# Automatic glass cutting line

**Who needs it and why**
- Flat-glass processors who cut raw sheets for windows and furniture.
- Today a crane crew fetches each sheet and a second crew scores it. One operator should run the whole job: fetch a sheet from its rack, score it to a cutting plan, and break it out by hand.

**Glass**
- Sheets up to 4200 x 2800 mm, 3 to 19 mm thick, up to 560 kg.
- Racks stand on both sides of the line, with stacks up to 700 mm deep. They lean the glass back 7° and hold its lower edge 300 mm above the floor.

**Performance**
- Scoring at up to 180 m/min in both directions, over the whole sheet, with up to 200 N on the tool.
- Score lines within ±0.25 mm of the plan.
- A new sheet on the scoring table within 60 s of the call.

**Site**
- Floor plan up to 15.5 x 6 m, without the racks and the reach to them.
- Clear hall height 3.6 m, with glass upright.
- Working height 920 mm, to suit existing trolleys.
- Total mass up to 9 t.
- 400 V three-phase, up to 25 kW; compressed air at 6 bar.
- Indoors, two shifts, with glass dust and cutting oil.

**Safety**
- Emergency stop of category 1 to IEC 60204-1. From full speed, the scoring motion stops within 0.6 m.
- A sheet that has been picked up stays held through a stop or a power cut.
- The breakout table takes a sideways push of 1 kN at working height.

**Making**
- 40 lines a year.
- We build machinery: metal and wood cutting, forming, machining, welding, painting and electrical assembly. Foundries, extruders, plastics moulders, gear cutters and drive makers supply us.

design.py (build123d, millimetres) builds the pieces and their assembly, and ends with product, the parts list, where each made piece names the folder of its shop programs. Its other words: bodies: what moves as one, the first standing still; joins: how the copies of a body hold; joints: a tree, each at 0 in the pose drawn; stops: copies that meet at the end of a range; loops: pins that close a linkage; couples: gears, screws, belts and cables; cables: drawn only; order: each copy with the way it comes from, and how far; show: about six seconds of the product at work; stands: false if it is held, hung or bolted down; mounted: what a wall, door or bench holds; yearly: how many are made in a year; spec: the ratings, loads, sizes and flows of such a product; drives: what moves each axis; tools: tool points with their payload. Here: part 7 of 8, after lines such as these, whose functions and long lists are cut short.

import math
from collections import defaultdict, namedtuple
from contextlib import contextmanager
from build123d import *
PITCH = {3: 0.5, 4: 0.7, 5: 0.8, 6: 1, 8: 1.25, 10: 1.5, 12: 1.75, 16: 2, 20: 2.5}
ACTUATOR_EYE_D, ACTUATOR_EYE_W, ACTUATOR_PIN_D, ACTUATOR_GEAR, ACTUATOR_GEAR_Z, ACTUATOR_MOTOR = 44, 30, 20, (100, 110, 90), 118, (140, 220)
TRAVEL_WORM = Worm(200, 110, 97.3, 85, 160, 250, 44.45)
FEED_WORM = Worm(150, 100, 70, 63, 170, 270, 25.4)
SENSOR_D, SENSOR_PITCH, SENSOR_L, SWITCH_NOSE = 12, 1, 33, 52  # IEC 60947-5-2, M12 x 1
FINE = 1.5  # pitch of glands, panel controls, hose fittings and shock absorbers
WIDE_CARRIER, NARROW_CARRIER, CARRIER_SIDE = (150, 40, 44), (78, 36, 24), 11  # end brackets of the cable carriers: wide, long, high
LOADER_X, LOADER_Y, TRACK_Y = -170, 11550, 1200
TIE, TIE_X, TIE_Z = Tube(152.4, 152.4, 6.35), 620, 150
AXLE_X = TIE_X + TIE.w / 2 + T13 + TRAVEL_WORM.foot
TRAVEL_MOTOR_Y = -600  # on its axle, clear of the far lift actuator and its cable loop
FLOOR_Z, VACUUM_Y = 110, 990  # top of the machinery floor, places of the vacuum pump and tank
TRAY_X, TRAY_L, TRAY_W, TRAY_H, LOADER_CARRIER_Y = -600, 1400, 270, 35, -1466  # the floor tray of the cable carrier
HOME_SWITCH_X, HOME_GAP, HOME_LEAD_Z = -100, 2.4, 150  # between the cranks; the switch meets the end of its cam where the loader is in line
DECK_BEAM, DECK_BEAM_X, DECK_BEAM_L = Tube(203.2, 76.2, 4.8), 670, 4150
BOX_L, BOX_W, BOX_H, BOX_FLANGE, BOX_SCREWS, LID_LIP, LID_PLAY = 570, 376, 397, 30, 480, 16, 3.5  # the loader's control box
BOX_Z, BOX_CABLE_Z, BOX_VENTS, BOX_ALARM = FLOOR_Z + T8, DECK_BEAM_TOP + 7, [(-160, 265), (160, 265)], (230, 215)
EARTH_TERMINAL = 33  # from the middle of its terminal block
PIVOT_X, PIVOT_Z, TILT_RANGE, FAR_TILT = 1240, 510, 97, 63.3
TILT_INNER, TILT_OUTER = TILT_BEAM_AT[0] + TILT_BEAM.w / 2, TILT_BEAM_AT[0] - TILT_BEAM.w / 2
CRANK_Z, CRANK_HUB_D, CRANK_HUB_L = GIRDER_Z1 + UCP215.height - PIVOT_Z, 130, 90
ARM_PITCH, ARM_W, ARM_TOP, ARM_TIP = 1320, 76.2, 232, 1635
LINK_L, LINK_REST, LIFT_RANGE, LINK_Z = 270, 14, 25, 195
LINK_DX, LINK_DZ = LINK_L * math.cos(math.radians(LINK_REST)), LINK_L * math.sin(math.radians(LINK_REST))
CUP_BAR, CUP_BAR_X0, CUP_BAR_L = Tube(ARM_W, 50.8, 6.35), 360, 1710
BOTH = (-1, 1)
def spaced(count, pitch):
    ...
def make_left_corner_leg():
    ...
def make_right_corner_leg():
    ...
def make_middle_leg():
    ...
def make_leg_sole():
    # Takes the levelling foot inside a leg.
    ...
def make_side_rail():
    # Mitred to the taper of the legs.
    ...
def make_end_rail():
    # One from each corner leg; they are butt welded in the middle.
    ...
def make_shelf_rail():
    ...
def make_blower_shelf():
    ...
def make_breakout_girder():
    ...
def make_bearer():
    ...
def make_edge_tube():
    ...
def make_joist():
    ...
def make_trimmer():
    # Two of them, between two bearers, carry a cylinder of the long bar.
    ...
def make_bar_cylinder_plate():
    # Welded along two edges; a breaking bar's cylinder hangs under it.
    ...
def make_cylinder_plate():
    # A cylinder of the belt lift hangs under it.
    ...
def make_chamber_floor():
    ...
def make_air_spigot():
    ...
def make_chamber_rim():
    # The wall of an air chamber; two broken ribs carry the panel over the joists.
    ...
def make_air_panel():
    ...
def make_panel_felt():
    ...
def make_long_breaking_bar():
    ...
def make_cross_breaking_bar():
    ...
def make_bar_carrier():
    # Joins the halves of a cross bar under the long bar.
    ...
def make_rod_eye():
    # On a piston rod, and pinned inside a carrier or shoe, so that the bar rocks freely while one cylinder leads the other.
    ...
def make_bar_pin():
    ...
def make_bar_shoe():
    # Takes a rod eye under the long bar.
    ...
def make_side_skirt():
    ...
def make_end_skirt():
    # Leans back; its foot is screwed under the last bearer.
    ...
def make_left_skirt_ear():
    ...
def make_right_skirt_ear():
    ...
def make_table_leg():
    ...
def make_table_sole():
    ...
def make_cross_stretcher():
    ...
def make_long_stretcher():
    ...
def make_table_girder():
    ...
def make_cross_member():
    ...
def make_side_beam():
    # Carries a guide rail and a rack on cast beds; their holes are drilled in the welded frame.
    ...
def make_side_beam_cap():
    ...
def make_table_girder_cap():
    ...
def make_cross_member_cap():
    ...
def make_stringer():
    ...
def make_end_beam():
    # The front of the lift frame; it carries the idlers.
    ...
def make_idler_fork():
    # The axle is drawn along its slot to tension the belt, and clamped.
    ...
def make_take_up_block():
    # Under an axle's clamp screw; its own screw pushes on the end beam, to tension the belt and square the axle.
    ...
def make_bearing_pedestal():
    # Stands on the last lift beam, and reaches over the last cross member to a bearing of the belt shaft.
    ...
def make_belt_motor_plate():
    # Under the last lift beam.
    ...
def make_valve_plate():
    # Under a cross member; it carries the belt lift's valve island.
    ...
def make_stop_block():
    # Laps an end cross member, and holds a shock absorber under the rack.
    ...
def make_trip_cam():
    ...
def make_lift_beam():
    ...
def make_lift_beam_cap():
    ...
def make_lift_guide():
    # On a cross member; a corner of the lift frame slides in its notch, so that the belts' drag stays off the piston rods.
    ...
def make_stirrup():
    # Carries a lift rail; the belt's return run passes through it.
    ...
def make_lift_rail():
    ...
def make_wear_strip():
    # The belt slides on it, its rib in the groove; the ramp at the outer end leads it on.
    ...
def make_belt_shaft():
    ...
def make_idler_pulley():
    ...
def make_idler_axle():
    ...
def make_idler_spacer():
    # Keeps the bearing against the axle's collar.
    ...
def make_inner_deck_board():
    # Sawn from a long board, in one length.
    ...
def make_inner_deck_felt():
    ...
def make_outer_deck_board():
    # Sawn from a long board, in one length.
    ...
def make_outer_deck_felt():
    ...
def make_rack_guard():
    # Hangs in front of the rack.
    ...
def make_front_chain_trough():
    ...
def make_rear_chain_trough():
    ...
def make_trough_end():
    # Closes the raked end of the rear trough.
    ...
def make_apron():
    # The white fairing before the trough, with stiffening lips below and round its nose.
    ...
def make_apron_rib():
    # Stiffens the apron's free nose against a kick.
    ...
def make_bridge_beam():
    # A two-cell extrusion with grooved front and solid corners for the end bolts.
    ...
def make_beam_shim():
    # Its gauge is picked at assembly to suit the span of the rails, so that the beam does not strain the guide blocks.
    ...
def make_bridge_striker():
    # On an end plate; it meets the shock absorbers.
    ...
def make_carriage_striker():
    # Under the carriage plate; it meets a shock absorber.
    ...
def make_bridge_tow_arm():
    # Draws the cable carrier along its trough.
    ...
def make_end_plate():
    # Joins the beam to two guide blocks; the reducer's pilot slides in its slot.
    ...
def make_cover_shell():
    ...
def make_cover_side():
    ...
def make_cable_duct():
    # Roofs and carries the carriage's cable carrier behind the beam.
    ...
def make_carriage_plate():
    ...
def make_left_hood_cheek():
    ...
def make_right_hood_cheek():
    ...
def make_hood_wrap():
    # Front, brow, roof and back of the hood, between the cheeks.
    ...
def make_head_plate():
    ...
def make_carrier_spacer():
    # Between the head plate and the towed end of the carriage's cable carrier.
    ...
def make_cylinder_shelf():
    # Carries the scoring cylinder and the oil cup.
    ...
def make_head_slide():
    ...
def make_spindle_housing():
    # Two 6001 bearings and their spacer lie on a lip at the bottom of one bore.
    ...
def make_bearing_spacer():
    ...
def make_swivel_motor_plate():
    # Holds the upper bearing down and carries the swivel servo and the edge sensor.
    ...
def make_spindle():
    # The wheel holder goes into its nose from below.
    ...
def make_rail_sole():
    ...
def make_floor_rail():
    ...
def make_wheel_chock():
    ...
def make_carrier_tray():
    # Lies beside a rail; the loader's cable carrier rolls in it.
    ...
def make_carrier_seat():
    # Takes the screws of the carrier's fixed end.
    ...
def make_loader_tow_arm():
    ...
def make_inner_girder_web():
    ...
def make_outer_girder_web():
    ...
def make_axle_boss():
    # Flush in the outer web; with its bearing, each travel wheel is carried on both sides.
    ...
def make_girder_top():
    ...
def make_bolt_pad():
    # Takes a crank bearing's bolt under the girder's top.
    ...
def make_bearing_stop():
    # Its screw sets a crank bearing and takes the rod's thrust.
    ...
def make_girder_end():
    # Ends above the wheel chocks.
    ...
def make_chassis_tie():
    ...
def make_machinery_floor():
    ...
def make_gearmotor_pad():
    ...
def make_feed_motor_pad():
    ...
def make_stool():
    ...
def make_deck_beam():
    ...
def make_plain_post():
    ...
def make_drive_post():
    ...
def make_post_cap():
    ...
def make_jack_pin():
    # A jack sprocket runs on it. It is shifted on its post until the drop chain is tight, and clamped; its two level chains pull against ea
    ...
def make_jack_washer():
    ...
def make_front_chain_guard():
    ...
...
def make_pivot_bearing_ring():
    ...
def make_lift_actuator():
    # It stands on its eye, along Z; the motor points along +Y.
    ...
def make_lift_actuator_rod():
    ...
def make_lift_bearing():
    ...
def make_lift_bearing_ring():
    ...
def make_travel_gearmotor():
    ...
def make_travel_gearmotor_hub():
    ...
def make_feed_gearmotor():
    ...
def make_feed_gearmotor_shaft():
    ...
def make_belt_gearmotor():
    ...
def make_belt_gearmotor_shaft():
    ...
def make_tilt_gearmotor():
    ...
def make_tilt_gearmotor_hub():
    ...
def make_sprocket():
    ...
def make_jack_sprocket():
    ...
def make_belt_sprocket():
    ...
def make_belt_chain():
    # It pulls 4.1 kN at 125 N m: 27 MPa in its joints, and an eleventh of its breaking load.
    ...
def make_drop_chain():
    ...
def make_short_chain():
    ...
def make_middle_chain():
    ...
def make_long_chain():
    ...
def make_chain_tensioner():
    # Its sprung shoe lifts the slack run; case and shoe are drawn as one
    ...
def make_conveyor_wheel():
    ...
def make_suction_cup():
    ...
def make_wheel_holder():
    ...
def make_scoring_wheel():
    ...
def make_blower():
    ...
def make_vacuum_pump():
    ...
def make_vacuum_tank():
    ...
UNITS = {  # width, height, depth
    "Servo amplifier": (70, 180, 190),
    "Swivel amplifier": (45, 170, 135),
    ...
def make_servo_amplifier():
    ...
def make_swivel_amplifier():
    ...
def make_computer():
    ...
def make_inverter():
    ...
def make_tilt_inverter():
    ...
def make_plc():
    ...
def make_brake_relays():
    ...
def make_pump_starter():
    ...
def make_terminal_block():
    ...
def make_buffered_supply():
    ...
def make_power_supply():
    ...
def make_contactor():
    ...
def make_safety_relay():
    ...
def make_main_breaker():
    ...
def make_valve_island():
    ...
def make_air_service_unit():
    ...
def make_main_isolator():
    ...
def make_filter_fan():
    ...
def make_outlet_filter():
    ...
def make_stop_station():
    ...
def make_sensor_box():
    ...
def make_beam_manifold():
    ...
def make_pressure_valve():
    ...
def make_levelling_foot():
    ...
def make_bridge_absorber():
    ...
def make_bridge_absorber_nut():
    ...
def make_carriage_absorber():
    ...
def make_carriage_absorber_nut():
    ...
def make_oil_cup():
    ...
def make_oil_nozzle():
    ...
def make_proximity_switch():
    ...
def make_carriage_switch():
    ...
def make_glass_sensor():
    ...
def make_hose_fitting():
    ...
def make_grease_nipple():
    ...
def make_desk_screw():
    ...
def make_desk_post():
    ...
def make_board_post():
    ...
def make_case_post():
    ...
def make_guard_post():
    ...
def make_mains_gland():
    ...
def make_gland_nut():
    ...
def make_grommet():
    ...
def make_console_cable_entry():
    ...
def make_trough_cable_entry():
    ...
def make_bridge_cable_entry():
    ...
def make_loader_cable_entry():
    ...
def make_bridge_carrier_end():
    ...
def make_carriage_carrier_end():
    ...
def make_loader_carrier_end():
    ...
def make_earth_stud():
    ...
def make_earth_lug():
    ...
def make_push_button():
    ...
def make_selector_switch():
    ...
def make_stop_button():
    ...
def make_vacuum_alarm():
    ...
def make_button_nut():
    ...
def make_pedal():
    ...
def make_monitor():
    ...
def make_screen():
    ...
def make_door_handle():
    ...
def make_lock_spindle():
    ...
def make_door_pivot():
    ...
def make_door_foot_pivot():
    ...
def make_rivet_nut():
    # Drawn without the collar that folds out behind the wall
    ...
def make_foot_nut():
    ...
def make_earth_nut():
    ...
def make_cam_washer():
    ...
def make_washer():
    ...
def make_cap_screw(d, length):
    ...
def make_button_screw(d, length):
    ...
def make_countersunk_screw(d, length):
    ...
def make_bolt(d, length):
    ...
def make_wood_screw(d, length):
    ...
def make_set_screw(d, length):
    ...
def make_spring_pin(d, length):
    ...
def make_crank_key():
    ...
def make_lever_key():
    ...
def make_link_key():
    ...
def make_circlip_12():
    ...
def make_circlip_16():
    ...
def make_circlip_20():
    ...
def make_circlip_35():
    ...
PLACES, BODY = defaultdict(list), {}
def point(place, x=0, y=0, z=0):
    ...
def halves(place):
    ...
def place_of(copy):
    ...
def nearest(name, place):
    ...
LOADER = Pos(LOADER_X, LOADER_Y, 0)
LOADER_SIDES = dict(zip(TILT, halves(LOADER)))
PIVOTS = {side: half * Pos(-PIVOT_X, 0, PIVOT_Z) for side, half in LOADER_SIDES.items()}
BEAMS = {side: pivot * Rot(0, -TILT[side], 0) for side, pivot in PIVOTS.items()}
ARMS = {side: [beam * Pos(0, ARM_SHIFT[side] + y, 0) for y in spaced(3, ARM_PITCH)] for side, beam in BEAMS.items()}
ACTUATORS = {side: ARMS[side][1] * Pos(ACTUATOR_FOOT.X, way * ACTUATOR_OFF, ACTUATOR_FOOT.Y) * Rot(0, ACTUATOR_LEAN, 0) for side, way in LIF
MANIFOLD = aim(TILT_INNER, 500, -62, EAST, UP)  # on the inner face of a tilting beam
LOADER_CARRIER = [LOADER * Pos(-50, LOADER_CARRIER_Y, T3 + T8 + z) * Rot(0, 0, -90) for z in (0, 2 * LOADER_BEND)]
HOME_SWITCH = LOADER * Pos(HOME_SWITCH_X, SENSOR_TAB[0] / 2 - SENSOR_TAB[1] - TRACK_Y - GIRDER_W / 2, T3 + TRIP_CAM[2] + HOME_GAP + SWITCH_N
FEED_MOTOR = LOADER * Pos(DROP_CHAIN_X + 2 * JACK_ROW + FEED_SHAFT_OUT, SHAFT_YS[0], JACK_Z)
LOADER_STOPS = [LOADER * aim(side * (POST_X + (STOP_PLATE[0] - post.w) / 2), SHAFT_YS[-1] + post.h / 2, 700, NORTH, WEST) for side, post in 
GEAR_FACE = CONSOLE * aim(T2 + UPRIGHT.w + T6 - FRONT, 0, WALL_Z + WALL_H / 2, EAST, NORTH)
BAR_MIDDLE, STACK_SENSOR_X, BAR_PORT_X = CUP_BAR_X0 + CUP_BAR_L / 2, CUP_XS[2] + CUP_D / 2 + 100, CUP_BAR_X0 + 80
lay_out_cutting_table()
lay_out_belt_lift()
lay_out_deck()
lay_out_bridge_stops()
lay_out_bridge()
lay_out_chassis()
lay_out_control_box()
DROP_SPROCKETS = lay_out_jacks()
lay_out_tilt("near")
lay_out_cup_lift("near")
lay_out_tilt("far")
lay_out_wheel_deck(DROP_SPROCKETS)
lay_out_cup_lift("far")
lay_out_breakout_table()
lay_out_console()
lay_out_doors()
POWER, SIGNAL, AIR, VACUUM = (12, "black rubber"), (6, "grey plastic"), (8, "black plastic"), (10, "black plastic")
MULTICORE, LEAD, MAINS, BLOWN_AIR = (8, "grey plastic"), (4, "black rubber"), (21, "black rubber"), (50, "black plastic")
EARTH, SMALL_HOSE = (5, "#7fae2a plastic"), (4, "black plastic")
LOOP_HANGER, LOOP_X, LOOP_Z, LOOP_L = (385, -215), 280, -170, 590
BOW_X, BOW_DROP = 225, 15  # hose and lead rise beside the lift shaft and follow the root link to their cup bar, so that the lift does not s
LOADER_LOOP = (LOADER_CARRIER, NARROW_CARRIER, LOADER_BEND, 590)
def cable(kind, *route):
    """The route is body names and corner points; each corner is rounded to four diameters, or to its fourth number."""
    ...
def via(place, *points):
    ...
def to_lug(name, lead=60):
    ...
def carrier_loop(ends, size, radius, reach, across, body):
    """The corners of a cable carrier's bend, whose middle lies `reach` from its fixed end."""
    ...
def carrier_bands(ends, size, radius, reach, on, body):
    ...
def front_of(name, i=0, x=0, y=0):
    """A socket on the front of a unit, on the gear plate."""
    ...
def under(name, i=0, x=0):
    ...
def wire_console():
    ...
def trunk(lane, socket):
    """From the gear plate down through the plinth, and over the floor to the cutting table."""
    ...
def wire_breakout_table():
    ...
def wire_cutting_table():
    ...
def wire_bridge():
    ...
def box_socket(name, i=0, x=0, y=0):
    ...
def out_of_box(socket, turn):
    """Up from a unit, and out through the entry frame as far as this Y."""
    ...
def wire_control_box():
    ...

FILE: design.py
def wire_loader():
    """Switched power for the drives, unswitched power for vacuum and controls, the field bus and the stop circuit run in a cable carrier beside the rail."""
    carrier_bands(*LOADER_LOOP, "frame", "travel")
    (low, high), deck = (point(end, z=NARROW_CARRIER[2] / 2)[2] for end in LOADER_CARRIER), BOX_CABLE_Z
    relay = front_of("Safety relay", 0, 0, -30)
    for lane, kind, start, socket, x in ((12, POWER, [], under("Contactor", 3), -20), (13, POWER, [], (*under("Main breaker", 0, 80)[:2], 30), -5),
                                         (14, MULTICORE, [], under("Inverter", 0, 20), 8), (-1.5, MULTICORE, [relay], (*relay[:2], 205), 20)):
        (route, y), loop = trunk(lane, socket), LOADER_CARRIER_Y + x
        cable(kind, *via(GEAR_FACE, *start), *route, (850 + x, y, 7), (850 + x, LOADER_Y + loop, 7), *via(LOADER, (260, loop, 7), (140, loop, low)), *carrier_loop(*LOADER_LOOP, -x, "travel"),
              *via(LOADER * Pos(-x, 0, 0), (40, loop, high), (40, loop, 340), (40, -1080, 340), (-200, -900, 340), (-200, -620, 340)), *out_of_box(box_socket("Terminal block", 0, -x), -450)[::-1])
    for side, seat in zip(BOTH, LOADER_STOPS):
        plug = via(seat, (side * 24, -UNITS["Stop station"][1] / 2, 50), (side * 24, deck - point(seat)[2], 50))
        x, y = side * (DECK_BEAM_X - 80), plug[1][1] - LOADER_Y
        socket, inlet = box_socket("Terminal block", 0, 48, 7 * side), 55 + 52 * side
        cable(SIGNAL, "travel", *out_of_box(socket, -235)[:2], *via(LOADER, (inlet, socket[1], deck), (inlet, -235, deck), (x, -235, deck), (x, y, deck)), *plug[::-1])
    route, (x, y, _) = out_of_box(box_socket("PLC", 0, 15), -450), point(LOADER.inverse() * HOME_SWITCH)
    cable(LEAD, "travel", *route, *via(LOADER, (70, -560, 495), (70, -900, 495), (70, -1080, 300), (70, y, 300), (70, y, HOME_LEAD_Z), (x, y, HOME_LEAD_Z)), point(HOME_SWITCH, z=SENSOR_L))
    route, lug = out_of_box(box_socket("Terminal block", 0, EARTH_TERMINAL), -240), to_lug("loader", 30)
    cable(EARTH, "travel", *route, (*route[-1][:2], lug[0][2]), *lug)
    z = PIVOT_Z + CRANK_Z
    for i, (half, over) in enumerate(zip(halves(LOADER), ([(-400, -260, deck), (-400, 340, deck)], []))):
        cable(POWER, "travel", *out_of_box(box_socket("Tilt inverter", i, 0, -60), -260), *via(LOADER, *over), *via(half, (-160, 340, deck), (-160, 340, z), (-100, 340, z)))
    x = -AXLE_X - TRAVEL_WORM.rise
    cable(POWER, "travel", *out_of_box(box_socket("Inverter", 1, 0, -60), -280),
          *via(LOADER, (-450, -280, deck), (-450, -280, 290), (x, -280, 290), (x, TRAVEL_MOTOR_Y + TRAVEL_WORM.motor_d / 2, 290)))
    x, y, z = point(LOADER.inverse() * FEED_MOTOR, FEED_WORM.motor_d / 2, 300, FEED_WORM.rise)
    cable(POWER, "travel", *out_of_box(box_socket("Inverter", 0, 0, -60), -400),
          *via(LOADER, (-600, -400, deck), (-600, -1400, deck), (x + 70, -1650, deck), (x + 70, y, deck), (x + 70, y, z), (x, y, z)))
    z = FLOOR_Z + 90
    cable(POWER, "travel", *out_of_box(box_socket("Pump starter"), -370), *via(LOADER, (450, -370, deck), (450, -370, z), (450, 400, z), (260, 700, z), (260, VACUUM_Y, z), (185, VACUUM_Y, z)))
    cable(MULTICORE, "travel", *out_of_box(box_socket("PLC", 0, -22), -390), *via(LOADER, (-138, -390, deck), (-138, -390, z), (-138, -915, z)))
    z, x = FLOOR_Z + 130, -TIE_X
    cable((19, VACUUM[1]), "travel", *via(LOADER, (-190, VACUUM_Y, z), (x, VACUUM_Y, z), (x, -VACUUM_Y, z), (-188, -VACUUM_Y, z)))
    for side, half in LOADER_SIDES.items():
        body, beam, pivot, block = f"{side} tilt", BEAMS[side], PIVOTS[side], BEAMS[side] * MANIFOLD
        top, cowl = BOX_Z + BOX_H - 25, ACTUATOR_GEAR[1] / 2 + ACTUATOR_MOTOR[1]
        y = point(beam.inverse() * ACTUATORS[side], 0, cowl + 55)[1]

        def past_the_pivot(y):
            """A hanging loop that is long enough for the whole tilt."""
            x, _, z = point(pivot.inverse() * beam, LOOP_X, y, LOOP_Z)
            bottom = (z + LOOP_HANGER[1] - LOOP_L) / 2
            loop = via(pivot, (760, y, LOOP_HANGER[1]), (LOOP_HANGER[0], y, LOOP_HANGER[1]), (LOOP_HANGER[0], y, bottom), (x, y, bottom))
            return [*loop, body, *via(beam, (LOOP_X, y, LOOP_Z), (LOOP_X, y, -62))]

        def to_hanger(socket, turn, x, y):
            """Over the crank shaft, and down to the height of the loop's hanger."""
            route, (x, y, z) = out_of_box(socket, turn), point(half, x, y, PIVOT_Z + LOOP_HANGER[1])
            return [*route, (x, route[-1][1], deck), (x, route[-1][1], z), (x, y, z)]

        near = side == "near"
        cable(POWER, "travel", *to_hanger(box_socket("Inverter", 2 + near, 0, -60), -310, -420, y), *past_the_pivot(y), point(beam, LOOP_X, y - 55, -62))
        cable(MULTICORE, "travel", *to_hanger(box_socket("PLC", 0, 37 if near else -37), -330, -400, 480), *past_the_pivot(480), point(block, 0, 20, 50))
        tank = via(LOADER * Pos(-60 if side == "far" else 60, -VACUUM_Y, 0), (0, 0, FLOOR_Z + 200), (0, 0, top + 50))
        cable(VACUUM, "travel", *tank, *via(half, (-420, 520, top + 50), (-420, 520, PIVOT_Z + LOOP_HANGER[1])), *past_the_pivot(520)[1:], point(block, 0, -20, 50))
        for i, (arm, y) in enumerate(zip(ARMS[side], spaced(3, ARM_PITCH))):
            bar, z = f"{side} cup bar {i + 1}", LINK_Z + LINK_DZ
            end, x = math.copysign(UNITS["Beam manifold"][1] / 2, 500 - y), TILT_INNER + 20 + 18 * (i == 0)
            lane, (out, rise) = 100, (0, 0) if i == 1 else (30, 22)  # those to the outer arms pass over the brackets
            cable(VACUUM, body, point(block, -14, end, x - TILT_INNER), *via(arm, (x + out, lane, rise - 76), (BOW_X, lane, z - BOW_DROP)), bar, *via(arm, (BAR_PORT_X, lane, z), (BAR_PORT_X, ARM_W / 2 + 16, z)))
            z += CUP_BAR.h / 2 + 2.5
            cable(LEAD, body, point(block, 0, end, x - TILT_INNER), *via(arm, (x + out, lane - 25, rise - 62), (BOW_X, lane - 25, z - BOW_DROP)), bar,
                  *via(arm, (BAR_PORT_X, lane - 25, z), (BAR_PORT_X + 60, ARM_W / 2 + 3, z - 25), (STACK_SENSOR_X - 120, ARM_W / 2 + 3, z - 25)),
                  *via(place_of(nearest("Glass sensor", arm * Pos(STACK_SENSOR_X, 0, z))), (-50, 0, SENSOR_L + 25), (0, 0, SENSOR_L + 25), (0, 0, SENSOR_L)))


wire_console()
wire_breakout_table()
wire_cutting_table()
wire_bridge()
wire_loader()
wire_control_box()


def placed(name, piece):
    return [place * piece for place in PLACES[name]]


if __name__ == "__main__":
    assembly = Compound(children=[
        *placed("Left corner leg", make_left_corner_leg()),  # Left corner leg
        *placed("Right corner leg", make_right_corner_leg()),  # Right corner leg
        *placed("Middle leg", make_middle_leg()),  # Middle leg
        *placed("Leg sole", make_leg_sole()),  # Leg sole
        *placed("Side rail", make_side_rail()),  # Side rail
        *placed("End rail", make_end_rail()),  # End rail
        *placed("Shelf rail", make_shelf_rail()),  # Shelf rail
        *placed("Blower shelf", make_blower_shelf()),  # Blower shelf
        *placed("Breakout girder", make_breakout_girder()),  # Breakout girder
        *placed("Bearer", make_bearer()),  # Bearer
        *placed("Edge tube", make_edge_tube()),  # Edge tube
        *placed("Joist", make_joist()),  # Joist
        *placed("Trimmer", make_trimmer()),  # Trimmer
        *placed("Bar cylinder plate", make_bar_cylinder_plate()),  # Bar cylinder plate
        *placed("Cylinder plate", make_cylinder_plate()),  # Cylinder plate
        *placed("Chamber floor", make_chamber_floor()),  # Chamber floor
        *placed("Air spigot", make_air_spigot()),  # Air spigot
        *placed("Chamber rim", make_chamber_rim()),  # Chamber rim
        *placed("Air panel", make_air_panel()),  # Air panel
        *placed("Panel felt", make_panel_felt()),  # Panel felt
        *placed("Long breaking bar", make_long_breaking_bar()),  # Long breaking bar
        *placed("Cross breaking bar", make_cross_breaking_bar()),  # Cross breaking bar
        *placed("Bar carrier", make_bar_carrier()),  # Bar carrier
        *placed("Rod eye", make_rod_eye()),  # Rod eye
        *placed("Bar pin", make_bar_pin()),  # Bar pin
        *placed("Bar shoe", make_bar_shoe()),  # Bar shoe
        *placed("Side skirt", make_side_skirt()),  # Side skirt
        *placed("End skirt", make_end_skirt()),  # End skirt
        *placed("Left skirt ear", make_left_skirt_ear()),  # Left skirt ear
        *placed("Right skirt ear", make_right_skirt_ear()),  # Right skirt ear
        *placed("Table leg", make_table_leg()),  # Table leg
        *placed("Table sole", make_table_sole()),  # Table sole
        *placed("Cross stretcher", make_cross_stretcher()),  # Cross stretcher

        *placed("Long stretcher", make_long_stretcher()),  # Long stretcher
        *placed("Table girder", make_table_girder()),  # Table girder
        *placed("Cross member", make_cross_member()),  # Cross member
        *placed("Side beam", make_side_beam()),  # Side beam
        *placed("Side beam cap", make_side_beam_cap()),  # Side beam cap
        *placed("Table girder cap", make_table_girder_cap()),  # Table girder cap
        *placed("Cross member cap", make_cross_member_cap()),  # Cross member cap
        *placed("Stringer", make_stringer()),  # Stringer
        *placed("End beam", make_end_beam()),  # End beam
        *placed("Idler fork", make_idler_fork()),  # Idler fork
        *placed("Take up block", make_take_up_block()),  # Take up block
        *placed("Bearing pedestal", make_bearing_pedestal()),  # Bearing pedestal
        *placed("Belt motor plate", make_belt_motor_plate()),  # Belt motor plate
        *placed("Valve plate", make_valve_plate()),  # Valve plate
        *placed("Stop block", make_stop_block()),  # Stop block
        *placed("Trip cam", make_trip_cam()),  # Trip cam
        *placed("Lift beam", make_lift_beam()),  # Lift beam
        *placed("Lift beam cap", make_lift_beam_cap()),  # Lift beam cap
        *placed("Lift guide", make_lift_guide()),  # Lift guide
        *placed("Stirrup", make_stirrup()),  # Stirrup
        *placed("Lift rail", make_lift_rail()),  # Lift rail
        *placed("Wear strip", make_wear_strip()),  # Wear strip
        *placed("Belt shaft", make_belt_shaft()),  # Belt shaft
        *placed("Idler pulley", make_idler_pulley()),  # Idler pulley
        *placed("Idler axle", make_idler_axle()),  # Idler axle
        *placed("Idler spacer", make_idler_spacer()),  # Idler spacer
        *placed("Inner deck board", make_inner_deck_board()),  # Inner deck board
        *placed("Inner deck felt", make_inner_deck_felt()),  # Inner deck felt
        *placed("Outer deck board", make_outer_deck_board()),  # Outer deck board
        *placed("Outer deck felt", make_outer_deck_felt()),  # Outer deck felt
        *placed("Rack guard", make_rack_guard()),  # Rack guard
        *placed("Front chain trough", make_front_chain_trough()),  # Front chain trough
        *placed("Rear chain trough", make_rear_chain_trough()),  # Rear chain trough
        *placed("Trough end", make_trough_end()),  # Trough end
        *placed("Apron", make_apron()),  # Apron
        *placed("Apron rib", make_apron_rib()),  # Apron rib
        *placed("Bridge beam", make_bridge_beam()),  # Bridge beam
        *placed("Beam shim", make_beam_shim()),  # Beam shim
        *placed("Bridge striker", make_bridge_striker()),  # Bridge striker
        *placed("Carriage striker", make_carriage_striker()),  # Carriage striker
        *placed("Bridge tow arm", make_bridge_tow_arm()),  # Bridge tow arm
        *placed("End plate", make_end_plate()),  # End plate
        *placed("Cover shell", make_cover_shell()),  # Cover shell
        *placed("Cover side", make_cover_side()),  # Cover side
        *placed("Cable duct", make_cable_duct()),  # Cable duct
        *placed("Carriage plate", make_carriage_plate()),  # Carriage plate
        *placed("Left hood cheek", make_left_hood_cheek()),  # Left hood cheek
        *placed("Right hood cheek", make_right_hood_cheek()),  # Right hood cheek
        *placed("Hood wrap", make_hood_wrap()),  # Hood wrap
        *placed("Head plate", make_head_plate()),  # Head plate
        *placed("Carrier spacer", make_carrier_spacer()),  # Carrier spacer
        *placed("Cylinder shelf", make_cylinder_shelf()),  # Cylinder shelf
        *placed("Head slide", make_head_slide()),  # Head slide
        *placed("Spindle housing", make_spindle_housing()),  # Spindle housing
        *placed("Bearing spacer", make_bearing_spacer()),  # Bearing spacer
        *placed("Swivel motor plate", make_swivel_motor_plate()),  # Swivel motor plate
        *placed("Spindle", make_spindle()),  # Spindle
        *placed("Rail sole", make_rail_sole()),  # Rail sole
        *placed("Floor rail", make_floor_rail()),  # Floor rail
        *placed("Wheel chock", make_wheel_chock()),  # Wheel chock
        *placed("Carrier tray", make_carrier_tray()),  # Carrier tray
        *placed("Carrier seat", make_carrier_seat()),  # Carrier seat
        *placed("Loader tow arm", make_loader_tow_arm()),  # Loader tow arm
        *placed("Inner girder web", make_inner_girder_web()),  # Inner girder web
        *placed("Outer girder web", make_outer_girder_web()),  # Outer girder web
        *placed("Axle boss", make_axle_boss()),  # Axle boss
        *placed("Girder top", make_girder_top()),  # Girder top
        *placed("Bolt pad", make_bolt_pad()),  # Bolt pad
        *placed("Bearing stop", make_bearing_stop()),  # Bearing stop
        *placed("Girder end", make_girder_end()),  # Girder end
        *placed("Chassis tie", make_chassis_tie()),  # Chassis tie
        *placed("Machinery floor", make_machinery_floor()),  # Machinery floor
        *placed("Gearmotor pad", make_gearmotor_pad()),  # Gearmotor pad
        *placed("Feed motor pad", make_feed_motor_pad()),  # Feed motor pad
        *placed("Stool", make_stool()),  # Stool
        *placed("Deck beam", make_deck_beam()),  # Deck beam
        *placed("Plain post", make_plain_post()),  # Plain post
        *placed("Drive post", make_drive_post()),  # Drive post
        *placed("Post cap", make_post_cap()),  # Post cap
        *placed("Jack pin", make_jack_pin()),  # Jack pin
        *placed("Jack washer", make_jack_washer()),  # Jack washer
        *placed("Front chain guard", make_front_chain_guard()),  # Front chain guard
        *placed("Rear chain guard", make_rear_chain_guard()),  # Rear chain guard
        *placed("Stop plate", make_stop_plate()),  # Stop plate
        *placed("Loader gear plate", make_loader_gear_plate()),  # Loader gear plate
        *placed("Box cable wall", make_box_cable_wall()),  # Box cable wall
        *placed("Box fan wall", make_box_fan_wall()),  # Box fan wall
        *placed("Box end", make_box_end()),  # Box end
        *placed("Box lid", make_box_lid()),  # Box lid
        *placed("Chain case", make_chain_case()),  # Chain case
        *placed("Wheel shaft", make_wheel_shaft()),  # Wheel shaft
        *placed("Travel axle", make_travel_axle()),  # Travel axle
        *placed("Travel wheel", make_travel_wheel()),  # Travel wheel
        *placed("Tilt bracket", make_tilt_bracket()),  # Tilt bracket
        *placed("Middle tilt beam", make_middle_tilt_beam()),  # Middle tilt beam
        *placed("End tilt beam", make_end_tilt_beam()),  # End tilt beam
        *placed("Beam rib", make_beam_rib()),  # Beam rib
        *placed("Inner fork plate", make_inner_fork_plate()),  # Inner fork plate
        *placed("Outer fork plate", make_outer_fork_plate()),  # Outer fork plate
        *placed("Fork saddle", make_fork_saddle()),  # Fork saddle
        *placed("Pivot pin", make_pivot_pin()),  # Pivot pin
        *placed("Beam cap", make_beam_cap()),  # Beam cap
        *placed("Left beam nose", make_left_beam_nose()),  # Left beam nose
        *placed("Right beam nose", make_right_beam_nose()),  # Right beam nose
        *placed("Beam hatch", make_beam_hatch()),  # Beam hatch
        *placed("Tilt lever", make_tilt_lever()),  # Tilt lever
        *placed("Crank", make_crank()),  # Crank
        *placed("Crank hub", make_crank_hub()),  # Crank hub
        *placed("Crank shaft", make_crank_shaft()),  # Crank shaft
        *placed("Tilt rod", make_tilt_rod()),  # Tilt rod
        *placed("Rod bush", make_rod_bush()),  # Rod bush
        *placed("Tilt pin", make_tilt_pin()),  # Tilt pin
        *placed("Pin washer", make_pin_washer()),  # Pin washer
        *placed("Arm cheek", make_arm_cheek()),  # Arm cheek
        *placed("Arm back", make_arm_back()),  # Arm back
        *placed("Arm belly", make_arm_belly()),  # Arm belly
        *placed("Arm boss", make_arm_boss()),  # Arm boss
        *placed("Heel tie", make_heel_tie()),  # Heel tie
        *placed("Link bush", make_link_bush()),  # Link bush
        *placed("Lift shaft", make_lift_shaft()),  # Lift shaft
        *placed("Root link", make_root_link()),  # Root link
        *placed("Tip link", make_tip_link()),  # Tip link
        *placed("Lift lever", make_lift_lever()),  # Lift lever
        *placed("Lever hub", make_lever_hub()),  # Lever hub
        *placed("Actuator lug", make_actuator_lug()),  # Actuator lug
        *placed("Actuator pin", make_actuator_pin()),  # Actuator pin
        *placed("Lift pedestal", make_lift_pedestal()),  # Lift pedestal
        *placed("Link pin", make_link_pin()),  # Link pin
        *placed("Cup bar", make_cup_bar()),  # Cup bar
        *placed("Cup boss", make_cup_boss()),  # Cup boss
        *placed("Sensor tab", make_sensor_tab()),  # Sensor tab
        *placed("Bar cap", make_bar_cap()),  # Bar cap
        *placed("Plinth", make_plinth()),  # Plinth
        *placed("Plinth back", make_plinth_back()),  # Plinth back
        *placed("Floor duct", make_floor_duct()),  # Floor duct
        *placed("Duct cleat", make_duct_cleat()),  # Duct cleat
        *placed("Console floor", make_console_floor()),  # Console floor
        *placed("Console roof", make_console_roof()),  # Console roof
        *placed("Left console wall", make_left_console_wall()),  # Left console wall
        *placed("Right console wall", make_right_console_wall()),  # Right console wall
        *placed("Console back", make_console_back()),  # Console back
        *placed("Console upright", make_console_upright()),  # Console upright
        *placed("Left gear plate", make_left_gear_plate()),  # Left gear plate
        *placed("Right gear plate", make_right_gear_plate()),  # Right gear plate
        *placed("Valve board", make_valve_board()),  # Valve board
        *placed("Plain door", make_plain_door()),  # Plain door
        *placed("Handle door", make_handle_door()),  # Handle door
        *placed("Pivot pad", make_pivot_pad()),  # Pivot pad
        *placed("Door strip", make_door_strip()),  # Door strip
        *placed("Lock cam", make_lock_cam()),  # Lock cam
        *placed("Desk", make_desk()),  # Desk
        *placed("Column flange", make_column_flange()),  # Column flange
        *placed("Monitor column", make_monitor_column()),  # Monitor column
        *placed("Monitor bracket", make_monitor_bracket()),  # Monitor bracket
        *placed("Rail bed", make_rail_bed()),  # Rail bed
        *placed("Rack bed", make_rack_bed()),  # Rack bed
        *placed("Long rail", make_long_rail()),  # Long rail
        *placed("Bridge block", make_bridge_block()),  # Bridge block
        *placed("Cross rail", make_cross_rail()),  # Cross rail
        *placed("Carriage block", make_carriage_block()),  # Carriage block
        *placed("Head rail", make_head_rail()),  # Head rail
        *placed("Head block", make_head_block()),  # Head block
        *placed("Long rack", make_long_rack()),  # Long rack
        *placed("Bridge pinion", make_bridge_pinion()),  # Bridge pinion
        *placed("Cross rack", make_cross_rack()),  # Cross rack
        *placed("Carriage pinion", make_carriage_pinion()),  # Carriage pinion
        *placed("Bridge servo", make_bridge_servo()),  # Bridge servo
        *placed("Bridge servo shaft", make_bridge_servo_shaft()),  # Bridge servo shaft
        *placed("Carriage servo", make_carriage_servo()),  # Carriage servo
        *placed("Carriage servo shaft", make_carriage_servo_shaft()),  # Carriage servo shaft
        *placed("Swivel servo", make_swivel_servo()),  # Swivel servo
        *placed("Swivel servo shaft", make_swivel_servo_shaft()),  # Swivel servo shaft
        *placed("Motor pulley", make_motor_pulley()),  # Motor pulley
        *placed("Spindle pulley", make_spindle_pulley()),  # Spindle pulley
        *placed("Swivel belt", make_swivel_belt()),  # Swivel belt
        *placed("Drive pulley", make_drive_pulley()),  # Drive pulley
        *placed("Table belt", make_table_belt()),  # Table belt
        *placed("Lift cylinder", make_lift_cylinder()),  # Lift cylinder
        *placed("Lift piston", make_lift_piston()),  # Lift piston
        *placed("Rod coupling", make_rod_coupling()),  # Rod coupling
        *placed("Bar cylinder", make_bar_cylinder()),  # Bar cylinder
        *placed("Bar piston", make_bar_piston()),  # Bar piston
        *placed("Scoring cylinder", make_scoring_cylinder()),  # Scoring cylinder
        *placed("Scoring piston", make_scoring_piston()),  # Scoring piston
        *placed("Spindle bearing", make_spindle_bearing()),  # Spindle bearing
        *placed("Spindle bearing ring", make_spindle_bearing_ring()),  # Spindle bearing ring
        *placed("Idler bearing", make_idler_bearing()),  # Idler bearing
        *placed("Idler bearing ring", make_idler_bearing_ring()),  # Idler bearing ring
        *placed("Outer axle bearing", make_outer_axle_bearing()),  # Outer axle bearing
        *placed("Outer axle bearing ring", make_outer_axle_bearing_ring()),  # Outer axle bearing ring
        *placed("Pillow block", make_pillow_block()),  # Pillow block
        *placed("Pillow block ring", make_pillow_block_ring()),  # Pillow block ring
        *placed("Crank bearing", make_crank_bearing()),  # Crank bearing
        *placed("Crank bearing ring", make_crank_bearing_ring()),  # Crank bearing ring
        *placed("Axle bearing", make_axle_bearing()),  # Axle bearing
        *placed("Axle bearing ring", make_axle_bearing_ring()),  # Axle bearing ring
        *placed("Pivot bearing", make_pivot_bearing()),  # Pivot bearing
        *placed("Pivot bearing ring", make_pivot_bearing_ring()),  # Pivot bearing ring
        *placed("Lift actuator", make_lift_actuator()),  # Lift actuator
        *placed("Lift actuator rod", make_lift_actuator_rod()),  # Lift actuator rod
        *placed("Lift bearing", make_lift_bearing()),  # Lift bearing
        *placed("Lift bearing ring", make_lift_bearing_ring()),  # Lift bearing ring
        *placed("Travel gearmotor", make_travel_gearmotor()),  # Travel gearmotor
        *placed("Travel gearmotor hub", make_travel_gearmotor_hub()),  # Travel gearmotor hub
        *placed("Feed gearmotor", make_feed_gearmotor()),  # Feed gearmotor
        *placed("Feed gearmotor shaft", make_feed_gearmotor_shaft()),  # Feed gearmotor shaft
        *placed("Belt gearmotor", make_belt_gearmotor()),  # Belt gearmotor
        *placed("Belt gearmotor shaft", make_belt_gearmotor_shaft()),  # Belt gearmotor shaft
        *placed("Tilt gearmotor", make_tilt_gearmotor()),  # Tilt gearmotor
        *placed("Tilt gearmotor hub", make_tilt_gearmotor_hub()),  # Tilt gearmotor hub
        *placed("Sprocket", make_sprocket()),  # Sprocket
        *placed("Jack sprocket", make_jack_sprocket()),  # Jack sprocket
        *placed("Belt sprocket", make_belt_sprocket()),  # Belt sprocket
        *placed("Belt chain", make_belt_chain()),  # Belt chain
        *placed("Drop chain", make_drop_chain()),  # Drop chain
        *placed("Short chain", make_short_chain()),  # Short chain
        *placed("Middle chain", make_middle_chain()),  # Middle chain
        *placed("Long chain", make_long_chain()),  # Long chain
        *placed("Chain tensioner", make_chain_tensioner()),  # Chain tensioner
        *placed("Conveyor wheel", make_conveyor_wheel()),  # Conveyor wheel
        *placed("Suction cup", make_suction_cup()),  # Suction cup
        *placed("Wheel holder", make_wheel_holder()),  # Wheel holder
        *placed("Scoring wheel", make_scoring_wheel()),  # Scoring wheel
        *placed("Blower", make_blower()),  # Blower
        *placed("Vacuum pump", make_vacuum_pump()),  # Vacuum pump
        *placed("Vacuum tank", make_vacuum_tank()),  # Vacuum tank
        *placed("Servo amplifier", make_servo_amplifier()),  # Servo amplifier
        *placed("Swivel amplifier", make_swivel_amplifier()),  # Swivel amplifier
        *placed("Computer", make_computer()),  # Computer
        *placed("Inverter", make_inverter()),  # Inverter
        *placed("Tilt inverter", make_tilt_inverter()),  # Tilt inverter
        *placed("PLC", make_plc()),  # PLC
        *placed("Brake relays", make_brake_relays()),  # Brake relays
        *placed("Pump starter", make_pump_starter()),  # Pump starter
        *placed("Terminal block", make_terminal_block()),  # Terminal block
        *placed("Buffered supply", make_buffered_supply()),  # Buffered supply
        *placed("Power supply", make_power_supply()),  # Power supply
        *placed("Contactor", make_contactor()),  # Contactor
        *placed("Safety relay", make_safety_relay()),  # Safety relay
        *placed("Main breaker", make_main_breaker()),  # Main breaker
        *placed("Valve island", make_valve_island()),  # Valve island
        *placed("Air service unit", make_air_service_unit()),  # Air service unit
        *placed("Main isolator", make_main_isolator()),  # Main isolator
        *placed("Filter fan", make_filter_fan()),  # Filter fan
        *placed("Outlet filter", make_outlet_filter()),  # Outlet filter
        *placed("Stop station", make_stop_station()),  # Stop station
        *placed("Sensor box", make_sensor_box()),  # Sensor box
        *placed("Beam manifold", make_beam_manifold()),  # Beam manifold
        *placed("Pressure valve", make_pressure_valve()),  # Pressure valve
        *placed("Levelling foot", make_levelling_foot()),  # Levelling foot
        *placed("Bridge absorber", make_bridge_absorber()),  # Bridge absorber
        *placed("Bridge absorber nut", make_bridge_absorber_nut()),  # Bridge absorber nut
        *placed("Carriage absorber", make_carriage_absorber()),  # Carriage absorber
        *placed("Carriage absorber nut", make_carriage_absorber_nut()),  # Carriage absorber nut
        *placed("Oil cup", make_oil_cup()),  # Oil cup
        *placed("Oil nozzle", make_oil_nozzle()),  # Oil nozzle
        *placed("Proximity switch", make_proximity_switch()),  # Proximity switch
        *placed("Carriage switch", make_carriage_switch()),  # Carriage switch
        *placed("Glass sensor", make_glass_sensor()),  # Glass sensor
        *placed("Hose fitting", make_hose_fitting()),  # Hose fitting
        *placed("Grease nipple", make_grease_nipple()),  # Grease nipple
        *placed("Desk screw", make_desk_screw()),  # Desk screw
        *placed("Desk post", make_desk_post()),  # Desk post
        *placed("Board post", make_board_post()),  # Board post
        *placed("Case post", make_case_post()),  # Case post
        *placed("Guard post", make_guard_post()),  # Guard post
        *placed("Mains gland", make_mains_gland()),  # Mains gland
        *placed("Gland nut", make_gland_nut()),  # Gland nut
        *placed("Grommet", make_grommet()),  # Grommet
        *placed("Console cable entry", make_console_cable_entry()),  # Console cable entry
        *placed("Trough cable entry", make_trough_cable_entry()),  # Trough cable entry
        *placed("Bridge cable entry", make_bridge_cable_entry()),  # Bridge cable entry
        *placed("Loader cable entry", make_loader_cable_entry()),  # Loader cable entry
        *placed("Bridge carrier end", make_bridge_carrier_end()),  # Bridge carrier end
        *placed("Carriage carrier end", make_carriage_carrier_end()),  # Carriage carrier end
        *placed("Loader carrier end", make_loader_carrier_end()),  # Loader carrier end
        *placed("Earth stud", make_earth_stud()),  # Earth stud
        *placed("Earth lug", make_earth_lug()),  # Earth lug
        *placed("Push button", make_push_button()),  # Push button
        *placed("Selector switch", make_selector_switch()),  # Selector switch
        *placed("Stop button", make_stop_button()),  # Stop button
        *placed("Vacuum alarm", make_vacuum_alarm()),  # Vacuum alarm
        *placed("Button nut", make_button_nut()),  # Button nut
        *placed("Pedal", make_pedal()),  # Pedal
        *placed("Monitor", make_monitor()),  # Monitor
        *placed("Screen", make_screen()),  # Screen
        *placed("Door handle", make_door_handle()),  # Door handle
        *placed("Lock spindle", make_lock_spindle()),  # Lock spindle
        *placed("Door pivot", make_door_pivot()),  # Door pivot
        *placed("Door foot pivot", make_door_foot_pivot()),  # Door foot pivot
        *placed("Rivet nut", make_rivet_nut()),  # Rivet nut
        *placed("Foot nut", make_foot_nut()),  # Foot nut
        *placed("Earth nut", make_earth_nut()),  # Earth nut
        *placed("Cam washer", make_cam_washer()),  # Cam washer
        *placed("Washer", make_washer()),  # Washer
        *placed("Circlip 12", make_circlip_12()),  # Circlip 12
        *placed("Circlip 16", make_circlip_16()),  # Circlip 16
        *placed("Circlip 20", make_circlip_20()),  # Circlip 20
        *placed("Circlip 35", make_circlip_35()),  # Circlip 35
        *placed("Crank key", make_crank_key()),  # Crank key
        *placed("Lever key", make_lever_key()),  # Lever key
        *placed("Link key", make_link_key()),  # Link key
        *placed("Bolt M10x25", make_bolt(10, 25)),  # Bolt M10x25
        *placed("Bolt M12x30", make_bolt(12, 30)),  # Bolt M12x30
        *placed("Bolt M16x25", make_bolt(16, 25)),  # Bolt M16x25
        *placed("Bolt M16x45", make_bolt(16, 45)),  # Bolt M16x45
        *placed("Bolt M20x70", make_bolt(20, 70)),  # Bolt M20x70
        *placed("Button screw M5x12", make_button_screw(5, 12)),  # Button screw M5x12
        *placed("Button screw M6x10", make_button_screw(6, 10)),  # Button screw M6x10
        *placed("Button screw M6x12", make_button_screw(6, 12)),  # Button screw M6x12
        *placed("Button screw M6x16", make_button_screw(6, 16)),  # Button screw M6x16
        *placed("Button screw M6x20", make_button_screw(6, 20)),  # Button screw M6x20
        *placed("Button screw M6x8", make_button_screw(6, 8)),  # Button screw M6x8
        *placed("Cap screw M10x25", make_cap_screw(10, 25)),  # Cap screw M10x25
        *placed("Cap screw M10x40", make_cap_screw(10, 40)),  # Cap screw M10x40
        *placed("Cap screw M10x80", make_cap_screw(10, 80)),  # Cap screw M10x80
        *placed("Cap screw M12x45", make_cap_screw(12, 45)),  # Cap screw M12x45
        *placed("Cap screw M3x16", make_cap_screw(3, 16)),  # Cap screw M3x16
        *placed("Cap screw M3x6", make_cap_screw(3, 6)),  # Cap screw M3x6
        *placed("Cap screw M4x10", make_cap_screw(4, 10)),  # Cap screw M4x10
        *placed("Cap screw M4x12", make_cap_screw(4, 12)),  # Cap screw M4x12
        *placed("Cap screw M4x14", make_cap_screw(4, 14)),  # Cap screw M4x14
        *placed("Cap screw M4x16", make_cap_screw(4, 16)),  # Cap screw M4x16
        *placed("Cap screw M4x20", make_cap_screw(4, 20)),  # Cap screw M4x20
        *placed("Cap screw M4x30", make_cap_screw(4, 30)),  # Cap screw M4x30
        *placed("Cap screw M4x50", make_cap_screw(4, 50)),  # Cap screw M4x50
        *placed("Cap screw M4x75", make_cap_screw(4, 75)),  # Cap screw M4x75
        *placed("Cap screw M4x8", make_cap_screw(4, 8)),  # Cap screw M4x8
        *placed("Cap screw M5x10", make_cap_screw(5, 10)),  # Cap screw M5x10
        *placed("Cap screw M5x20", make_cap_screw(5, 20)),  # Cap screw M5x20
        *placed("Cap screw M5x22", make_cap_screw(5, 22)),  # Cap screw M5x22
        *placed("Cap screw M5x55", make_cap_screw(5, 55)),  # Cap screw M5x55
        *placed("Cap screw M6x20", make_cap_screw(6, 20)),  # Cap screw M6x20
        *placed("Cap screw M6x22", make_cap_screw(6, 22)),  # Cap screw M6x22
        *placed("Cap screw M6x25", make_cap_screw(6, 25)),  # Cap screw M6x25
        *placed("Cap screw M6x30", make_cap_screw(6, 30)),  # Cap screw M6x30
        *placed("Cap screw M6x75", make_cap_screw(6, 75)),  # Cap screw M6x75
        *placed("Cap screw M6x90", make_cap_screw(6, 90)),  # Cap screw M6x90
        *placed("Cap screw M8x100", make_cap_screw(8, 100)),  # Cap screw M8x100
        *placed("Cap screw M8x16", make_cap_screw(8, 16)),  # Cap screw M8x16
        *placed("Cap screw M8x20", make_cap_screw(8, 20)),  # Cap screw M8x20
        *placed("Cap screw M8x25", make_cap_screw(8, 25)),  # Cap screw M8x25
        *placed("Cap screw M8x35", make_cap_screw(8, 35)),  # Cap screw M8x35
        *placed("Countersunk screw M6x30", make_countersunk_screw(6, 30)),  # Countersunk screw M6x30
        *placed("Countersunk screw M6x35", make_countersunk_screw(6, 35)),  # Countersunk screw M6x35
        *placed("Countersunk screw M6x60", make_countersunk_screw(6, 60)),  # Countersunk screw M6x60
        *placed("Set screw M10x20", make_set_screw(10, 20)),  # Set screw M10x20
        *placed("Set screw M16x25", make_set_screw(16, 25)),  # Set screw M16x25
        *placed("Set screw M4x5", make_set_screw(4, 5)),  # Set screw M4x5
        *placed("Set screw M4x8", make_set_screw(4, 8)),  # Set screw M4x8
        *placed("Set screw M6x12", make_set_screw(6, 12)),  # Set screw M6x12
        *placed("Set screw M6x6", make_set_screw(6, 6)),  # Set screw M6x6
        *placed("Set screw M8x10", make_set_screw(8, 10)),  # Set screw M8x10
        *placed("Set screw M8x16", make_set_screw(8, 16)),  # Set screw M8x16
        *placed("Spring pin 12x75", make_spring_pin(12, 75)),  # Spring pin 12x75
        *placed("Spring pin 3x16", make_spring_pin(3, 16)),  # Spring pin 3x16
        *placed("Wood screw 6x90", make_wood_screw(6, 90)),  # Wood screw 6x90
    ])


# ---------------------------------------------------------------- The product

STEEL, SHAFT_STEEL, TURNING_STEEL, ALU, BRONZE = "mild steel S235", "steel C45", "free-cutting steel 11SMnPb30", "aluminium 6061-T6", "phosphor bronze"
ACETAL = "acetal (POM)"
BLACK, WHITE, RED, GREY, SILVER, CHARCOAL = "black paint", "white paint", "#dc2a2e paint", "#8c8c8c paint", "#c8c8c8 paint", "#343434 paint"
ANODISED, ZINC, BRIGHT, BLACKENED, GROUND = "anodised aluminium", "zinc steel", "bright steel", "blackened steel", "ground steel"


def made(folder, material, finish):
    return {"folder": folder, "material": material, "finish": finish}


def bought(what, grams, finish, material, **more):
    return {"bought": what, "grams": grams, "finish": finish, "material": material, **more}


def thread(male, d, z0, z1, pitch=None):
    return {"male": male, "d": d, "pitch": pitch or PITCH[d], "from": [0, 0, z0], "to": [0, 0, z1]}


def absorber_thread(size):
    return thread(True, size.thread, -size.nose, -size.nose - size.body, FINE)


PIECES = {
    "Left corner leg": made("left_corner_leg", STEEL, BLACK),
    "Right corner leg": made("right_corner_leg", STEEL, BLACK),
    "Middle leg": made("middle_leg", STEEL, BLACK),
    "Leg sole": made("leg_sole", STEEL, BLACK),
    "Side rail": made("side_rail", STEEL, BLACK),
    "End rail": made("end_rail", STEEL, BLACK),
    "Shelf rail": made("shelf_rail", STEEL, BLACK),
    "Blower shelf": made("blower_shelf", STEEL, BLACK),
    "Breakout girder": made("breakout_girder", STEEL, BLACK),
    "Bearer": made("bearer", STEEL, BLACK),
    "Edge tube": made("edge_tube", STEEL, BLACK),
    "Joist": made("joist", STEEL, BLACK),
    "Trimmer": made("trimmer", STEEL, BLACK),
    "Bar cylinder plate": made("bar_cylinder_plate", STEEL, BLACK),
    "Cylinder plate": made("cylinder_plate", STEEL, BLACK),
    "Chamber floor": made("chamber_floor", STEEL, BLACK),
    "Air spigot": made("air_spigot", STEEL, BLACK),
    "Chamber rim": made("chamber_rim", "plywood", BLACK),
    "Air panel": made("air_panel", "MDF", "#060606 paint"),
    "Panel felt": made("panel_felt", "felt", "#303030 felt"),
    "Long breaking bar": made("long_breaking_bar", "beech", WHITE),
    "Cross breaking bar": made("cross_breaking_bar", "beech", WHITE),
    "Bar carrier": made("bar_carrier", STEEL, BLACK),
    "Rod eye": made("rod_eye", TURNING_STEEL, BLACKENED),
    "Bar pin": made("bar_pin", SHAFT_STEEL, BLACKENED),
    "Bar shoe": made("bar_shoe", STEEL, BLACK),
    "Side skirt": made("side_skirt", STEEL, WHITE),
    "End skirt": made("end_skirt", STEEL, WHITE),
    "Left skirt ear": made("left_skirt_ear", STEEL, WHITE),
    "Right skirt ear": made("right_skirt_ear", STEEL, WHITE),
    "Table leg": made("table_leg", STEEL, BLACK),
    "Table sole": made("table_sole", STEEL, BLACK),
    "Cross stretcher": made("cross_stretcher", STEEL, BLACK),
    "Long stretcher": made("long_stretcher", STEEL, BLACK),
    "Table girder": made("table_girder", STEEL, BLACK),
    "Cross member": made("cross_member", STEEL, BLACK),
    "Side beam": made("side_beam", STEEL, SILVER),
    "Side beam cap": made("side_beam_cap", STEEL, SILVER),
    "Table girder cap": made("table_girder_cap", STEEL, BLACK),
    "Cross member cap": made("cross_member_cap", STEEL, BLACK),
    "Stringer": made("stringer", STEEL, BLACK),
    "End beam": made("end_beam", STEEL, GREY),
    "Idler fork": made("idler_fork", STEEL, GREY),
    "Take up block": made("take_up_block", STEEL, ZINC),
    "Bearing pedestal": made("bearing_pedestal", STEEL, BLACK),
    "Belt motor plate": made("belt_motor_plate", STEEL, BLACK),
    "Valve plate": made("valve_plate", STEEL, BLACK),
    "Stop block": made("stop_block", STEEL, BLACK),
    "Trip cam": made("trip_cam", STEEL, SILVER),
    "Lift beam": made("lift_beam", STEEL, BLACK),
    "Lift beam cap": made("lift_beam_cap", STEEL, BLACK),
    "Lift guide": made("lift_guide", ACETAL, "black plastic"),
    "Stirrup": made("stirrup", STEEL, BLACK),
    "Lift rail": made("lift_rail", STEEL, BLACK),
    "Wear strip": made("wear_strip", ACETAL, "white plastic"),
    "Belt shaft": made("belt_shaft", SHAFT_STEEL, BRIGHT),
    "Idler pulley": made("idler_pulley", ALU, ANODISED),
    "Idler axle": made("idler_axle", TURNING_STEEL, BLACKENED),
    "Idler spacer": made("idler_spacer", TURNING_STEEL, BLACKENED),
    "Inner deck board": made("inner_deck_board", "MDF", GREY),
    "Inner deck felt": made("inner_deck_felt", "felt", "#1c1c1c felt"),
    "Outer deck board": made("outer_deck_board", "MDF", GREY),
    "Outer deck felt": made("outer_deck_felt", "felt", "#1c1c1c felt"),
    "Rack guard": made("rack_guard", STEEL, RED),
    "Front chain trough": made("front_chain_trough", STEEL, BLACK),
    "Rear chain trough": made("rear_chain_trough", STEEL, BLACK),
    "Trough end": made("trough_end", STEEL, BLACK),
    "Apron": made("apron", STEEL, WHITE),
    "Apron rib": made("apron_rib", STEEL, WHITE),
    "Bridge beam": made("bridge_beam", "aluminium 6063-T6", SILVER),
    "Beam shim": made("beam_shim", STEEL, ZINC),
    "Bridge striker": made("bridge_striker", STEEL, BLACKENED),
    "Carriage striker": made("carriage_striker", STEEL, BLACKENED),
    "Bridge tow arm": made("bridge_tow_arm", STEEL, BLACKENED),
    "End plate": made("end_plate", STEEL, GREY),
    "Cover shell": made("cover_shell", STEEL, WHITE),
    "Cover side": made("cover_side", STEEL, WHITE),
    "Cable duct": made("cable_duct", STEEL, RED),
    "Carriage plate": made("carriage_plate", ALU, ANODISED),
    "Left hood cheek": made("left_hood_cheek", STEEL, WHITE),
    "Right hood cheek": made("right_hood_cheek", STEEL, WHITE),
    "Hood wrap": made("hood_wrap", STEEL, BLACK),
    "Head plate": made("head_plate", ALU, ANODISED),
    "Carrier spacer": made("carrier_spacer", ALU, ANODISED),
    "Cylinder shelf": made("cylinder_shelf", ALU, ANODISED),
    "Head slide": made("head_slide", ALU, ANODISED),
    "Spindle housing": made("spindle_housing", ALU, ANODISED),
    "Bearing spacer": made("bearing_spacer", ALU, "aluminium"),
    "Swivel motor plate": made("swivel_motor_plate", ALU, ANODISED),
    "Spindle": made("spindle", "stainless steel 303", "stainless steel"),
    "Rail sole": made("rail_sole", STEEL, SILVER),
    "Floor rail": made("floor_rail", STEEL, BLACK),
    "Wheel chock": made("wheel_chock", STEEL, BLACK),
    "Carrier tray": made("carrier_tray", STEEL, SILVER),
    "Carrier seat": made("carrier_seat", STEEL, SILVER),
    "Loader tow arm": made("loader_tow_arm", STEEL, WHITE),
    "Inner girder web": made("inner_girder_web", STEEL, WHITE),
    "Outer girder web": made("outer_girder_web", STEEL, WHITE),
    "Axle boss": made("axle_boss", STEEL, WHITE),
    "Girder top": made("girder_top", STEEL, WHITE),
    "Bolt pad": made("bolt_pad", STEEL, WHITE),
    "Bearing stop": made("bearing_stop", STEEL, WHITE),
    "Girder end": made("girder_end", STEEL, WHITE),
    "Chassis tie": made("chassis_tie", STEEL, BLACK),
    "Machinery floor": made("machinery_floor", STEEL, BLACK),
    "Gearmotor pad": made("gearmotor_pad", STEEL, BLACK),
    "Feed motor pad": made("feed_motor_pad", STEEL, BLACK),
    "Stool": made("stool", STEEL, BLACK),
    "Deck beam": made("deck_beam", STEEL, BLACK),
    "Plain post": made("plain_post", STEEL, BLACK),
    "Drive post": made("drive_post", STEEL, BLACK),
    "Post cap": made("post_cap", STEEL, BLACK),
    "Jack pin": made("jack_pin", SHAFT_STEEL, BLACKENED),
    "Jack washer": made("jack_washer", STEEL, BLACKENED),
    "Front chain guard": made("front_chain_guard", STEEL, BLACK),
    "Rear chain guard": made("rear_chain_guard", STEEL, BLACK),
    "Stop plate": made("stop_plate", STEEL, BLACK),
    "Loader gear plate": made("loader_gear_plate", ALU, "aluminium"),
    "Box cable wall": made("box_cable_wall", STEEL, BLACK),
    "Box fan wall": made("box_fan_wall", STEEL, BLACK),

    "Box end": made("box_end", STEEL, BLACK),
    "Box lid": made("box_lid", STEEL, BLACK),
    "Chain case": made("chain_case", STEEL, BLACK),
    "Wheel shaft": made("wheel_shaft", "stainless steel 304", "stainless steel"),
    "Travel axle": made("travel_axle", SHAFT_STEEL, BRIGHT),
    "Travel wheel": made("travel_wheel", SHAFT_STEEL, BLACKENED),
    "Tilt bracket": made("tilt_bracket", "structural steel S355", BLACK),
    "Middle tilt beam": made("middle_tilt_beam", STEEL, WHITE),
    "End tilt beam": made("end_tilt_beam", STEEL, WHITE),
    "Beam rib": made("beam_rib", STEEL, WHITE),
    "Inner fork plate": made("inner_fork_plate", STEEL, WHITE),
    "Outer fork plate": made("outer_fork_plate", STEEL, WHITE),
    "Fork saddle": made("fork_saddle", STEEL, WHITE),
    "Pivot pin": made("pivot_pin", "alloy steel 42CrMo4", BLACKENED),
    "Beam cap": made("beam_cap", STEEL, BLACK),
    "Left beam nose": made("left_beam_nose", STEEL, WHITE),
    "Right beam nose": made("right_beam_nose", STEEL, WHITE),
    "Beam hatch": made("beam_hatch", STEEL, WHITE),
    "Tilt lever": made("tilt_lever", STEEL, BLACK),
    "Crank": made("crank", "structural steel S355", BLACK),
    "Crank hub": made("crank_hub", "structural steel S355", BLACK),
    "Crank shaft": made("crank_shaft", SHAFT_STEEL, BLACK),
    "Tilt rod": made("tilt_rod", "structural steel S355", BLACK),
    "Rod bush": made("rod_bush", BRONZE, "bronze"),
    "Tilt pin": made("tilt_pin", "alloy steel 42CrMo4", BLACKENED),
    "Pin washer": made("pin_washer", "wear steel 450 HB", BLACKENED),
    "Arm cheek": made("arm_cheek", STEEL, WHITE),
    "Arm back": made("arm_back", STEEL, WHITE),
    "Arm belly": made("arm_belly", STEEL, WHITE),
    "Arm boss": made("arm_boss", STEEL, WHITE),
    "Heel tie": made("heel_tie", STEEL, WHITE),
    "Link bush": made("link_bush", BRONZE, "bronze"),
    "Lift shaft": made("lift_shaft", SHAFT_STEEL, SILVER),
    "Root link": made("root_link", "structural steel S355", BLACK),
    "Tip link": made("tip_link", "structural steel S355", BLACK),
    "Lift lever": made("lift_lever", "structural steel S355", BLACK),
    "Lever hub": made("lever_hub", "structural steel S355", BLACK),
    "Actuator lug": made("actuator_lug", STEEL, BLACK),
    "Actuator pin": made("actuator_pin", SHAFT_STEEL, BLACKENED),
    "Lift pedestal": made("lift_pedestal", STEEL, BLACK),
    "Link pin": made("link_pin", SHAFT_STEEL, BLACKENED),
    "Cup bar": made("cup_bar", STEEL, RED),
    "Cup boss": made("cup_boss", STEEL, RED),
    "Sensor tab": made("sensor_tab", STEEL, BLACK),
    "Bar cap": made("bar_cap", STEEL, RED),
    "Plinth": made("plinth", STEEL, CHARCOAL),
    "Plinth back": made("plinth_back", STEEL, CHARCOAL),
    "Floor duct": made("floor_duct", STEEL, SILVER),
    "Duct cleat": made("duct_cleat", STEEL, SILVER),
    "Console floor": made("console_floor", STEEL, CHARCOAL),
    "Console roof": made("console_roof", STEEL, CHARCOAL),
    "Left console wall": made("left_console_wall", STEEL, WHITE),
    "Right console wall": made("right_console_wall", STEEL, WHITE),
    "Console back": made("console_back", STEEL, WHITE),
    "Console upright": made("console_upright", STEEL, WHITE),
    "Left gear plate": made("left_gear_plate", ALU, "aluminium"),
    "Right gear plate": made("right_gear_plate", ALU, "aluminium"),
    "Valve board": made("valve_board", "FR4", "green plastic"),
    "Plain door": made("plain_door", STEEL, WHITE),
    "Handle door": made("handle_door", STEEL, WHITE),
    "Pivot pad": made("pivot_pad", STEEL, CHARCOAL),
    "Door strip": made("door_strip", STEEL, WHITE),
    "Lock cam": made("lock_cam", STEEL, ZINC),
    "Desk": made("desk", "ABS", "#343434 plastic"),
    "Column flange": made("column_flange", STEEL, BLACK),
    "Monitor column": made("monitor_column", STEEL, BLACK),
    "Monitor bracket": made("monitor_bracket", STEEL, BLACK),
    "Rail bed": bought("pourable steel-filled epoxy resin for guideways, 1.7 l", 2700, SILVER, "resin"),
    "Rack bed": bought("pourable steel-filled epoxy resin for guideways, 1.8 l", 2800, GREY, "resin"),
    "Long rail": bought("profile rail and carriage 25, standard, 4930 long, 26.5 kN", 15900, GROUND, "steel"),
    "Bridge block": bought("profile rail and carriage 25, standard, 4930 long, 26.5 kN", 510, GROUND, "steel"),
    "Cross rail": bought("profile rail and carriage 20, standard, 3110 long, 17.8 kN", 6900, GROUND, "steel"),
    "Carriage block": bought("profile rail and carriage 20, standard, 3110 long, 17.8 kN", 300, GROUND, "steel"),
    "Head rail": bought("profile rail and carriage 15, standard, 150 long, 11.4 kN", 220, GROUND, "steel"),
    "Head block": bought("profile rail and carriage 15, standard, 150 long, 11.4 kN", 180, GROUND, "steel"),
    "Long rack": bought("ground helical rack and pinion set, module 2, 30 teeth, keyed hub", 18750, BLACKENED, "steel"),
    "Bridge pinion": bought("ground helical rack and pinion set, module 2, 30 teeth, keyed hub", 520, GROUND, "steel"),
    "Cross rack": bought("ground helical rack and pinion set, module 2, 20 teeth, keyed hub", 12400, GROUND, "steel"),
    "Carriage pinion": bought("ground helical rack and pinion set, module 2, 20 teeth, keyed hub", 190, GROUND, "steel"),
    "Bridge servo": bought("AC servo motor 1.5 kW 400 V 3000 rpm with 24 V spring brake 20 N m that sets within 50 ms, absolute encoder and right-angle planetary reducer 3:1 for 60 N m, slotted flange", 14300, BLACK, "steel"),
    "Bridge servo shaft": bought("AC servo motor 1.5 kW 400 V 3000 rpm with 24 V spring brake 20 N m that sets within 50 ms, absolute encoder and right-angle planetary reducer 3:1 for 60 N m, slotted flange", 450, GROUND, "steel"),
    "Carriage servo": bought("AC servo motor 750 W 400 V, 2.4 N m, to 5000 rpm, with 24 V spring brake 3 N m, absolute encoder and planetary reducer 3:1, slotted flange", 4900, BLACK, "steel"),
    "Carriage servo shaft": bought("AC servo motor 750 W 400 V, 2.4 N m, to 5000 rpm, with 24 V spring brake 3 N m, absolute encoder and planetary reducer 3:1, slotted flange", 200, GROUND, "steel"),
    "Swivel servo": bought("AC servo motor 100 W 230 V 3000 rpm, 0.32 N m, 40 flange, absolute encoder, shaft with flat", 450, BLACK, "steel"),
    "Swivel servo shaft": bought("AC servo motor 100 W 230 V 3000 rpm, 0.32 N m, 40 flange, absolute encoder, shaft with flat", 30, GROUND, "steel"),
    "Motor pulley": bought("timing pulley HTD 3M, 26 teeth, bore 8, two flanges", 16, "aluminium", "aluminium"),
    "Spindle pulley": bought("timing pulley HTD 3M, 26 teeth, bore 12, with hub", 16, "aluminium", "aluminium"),
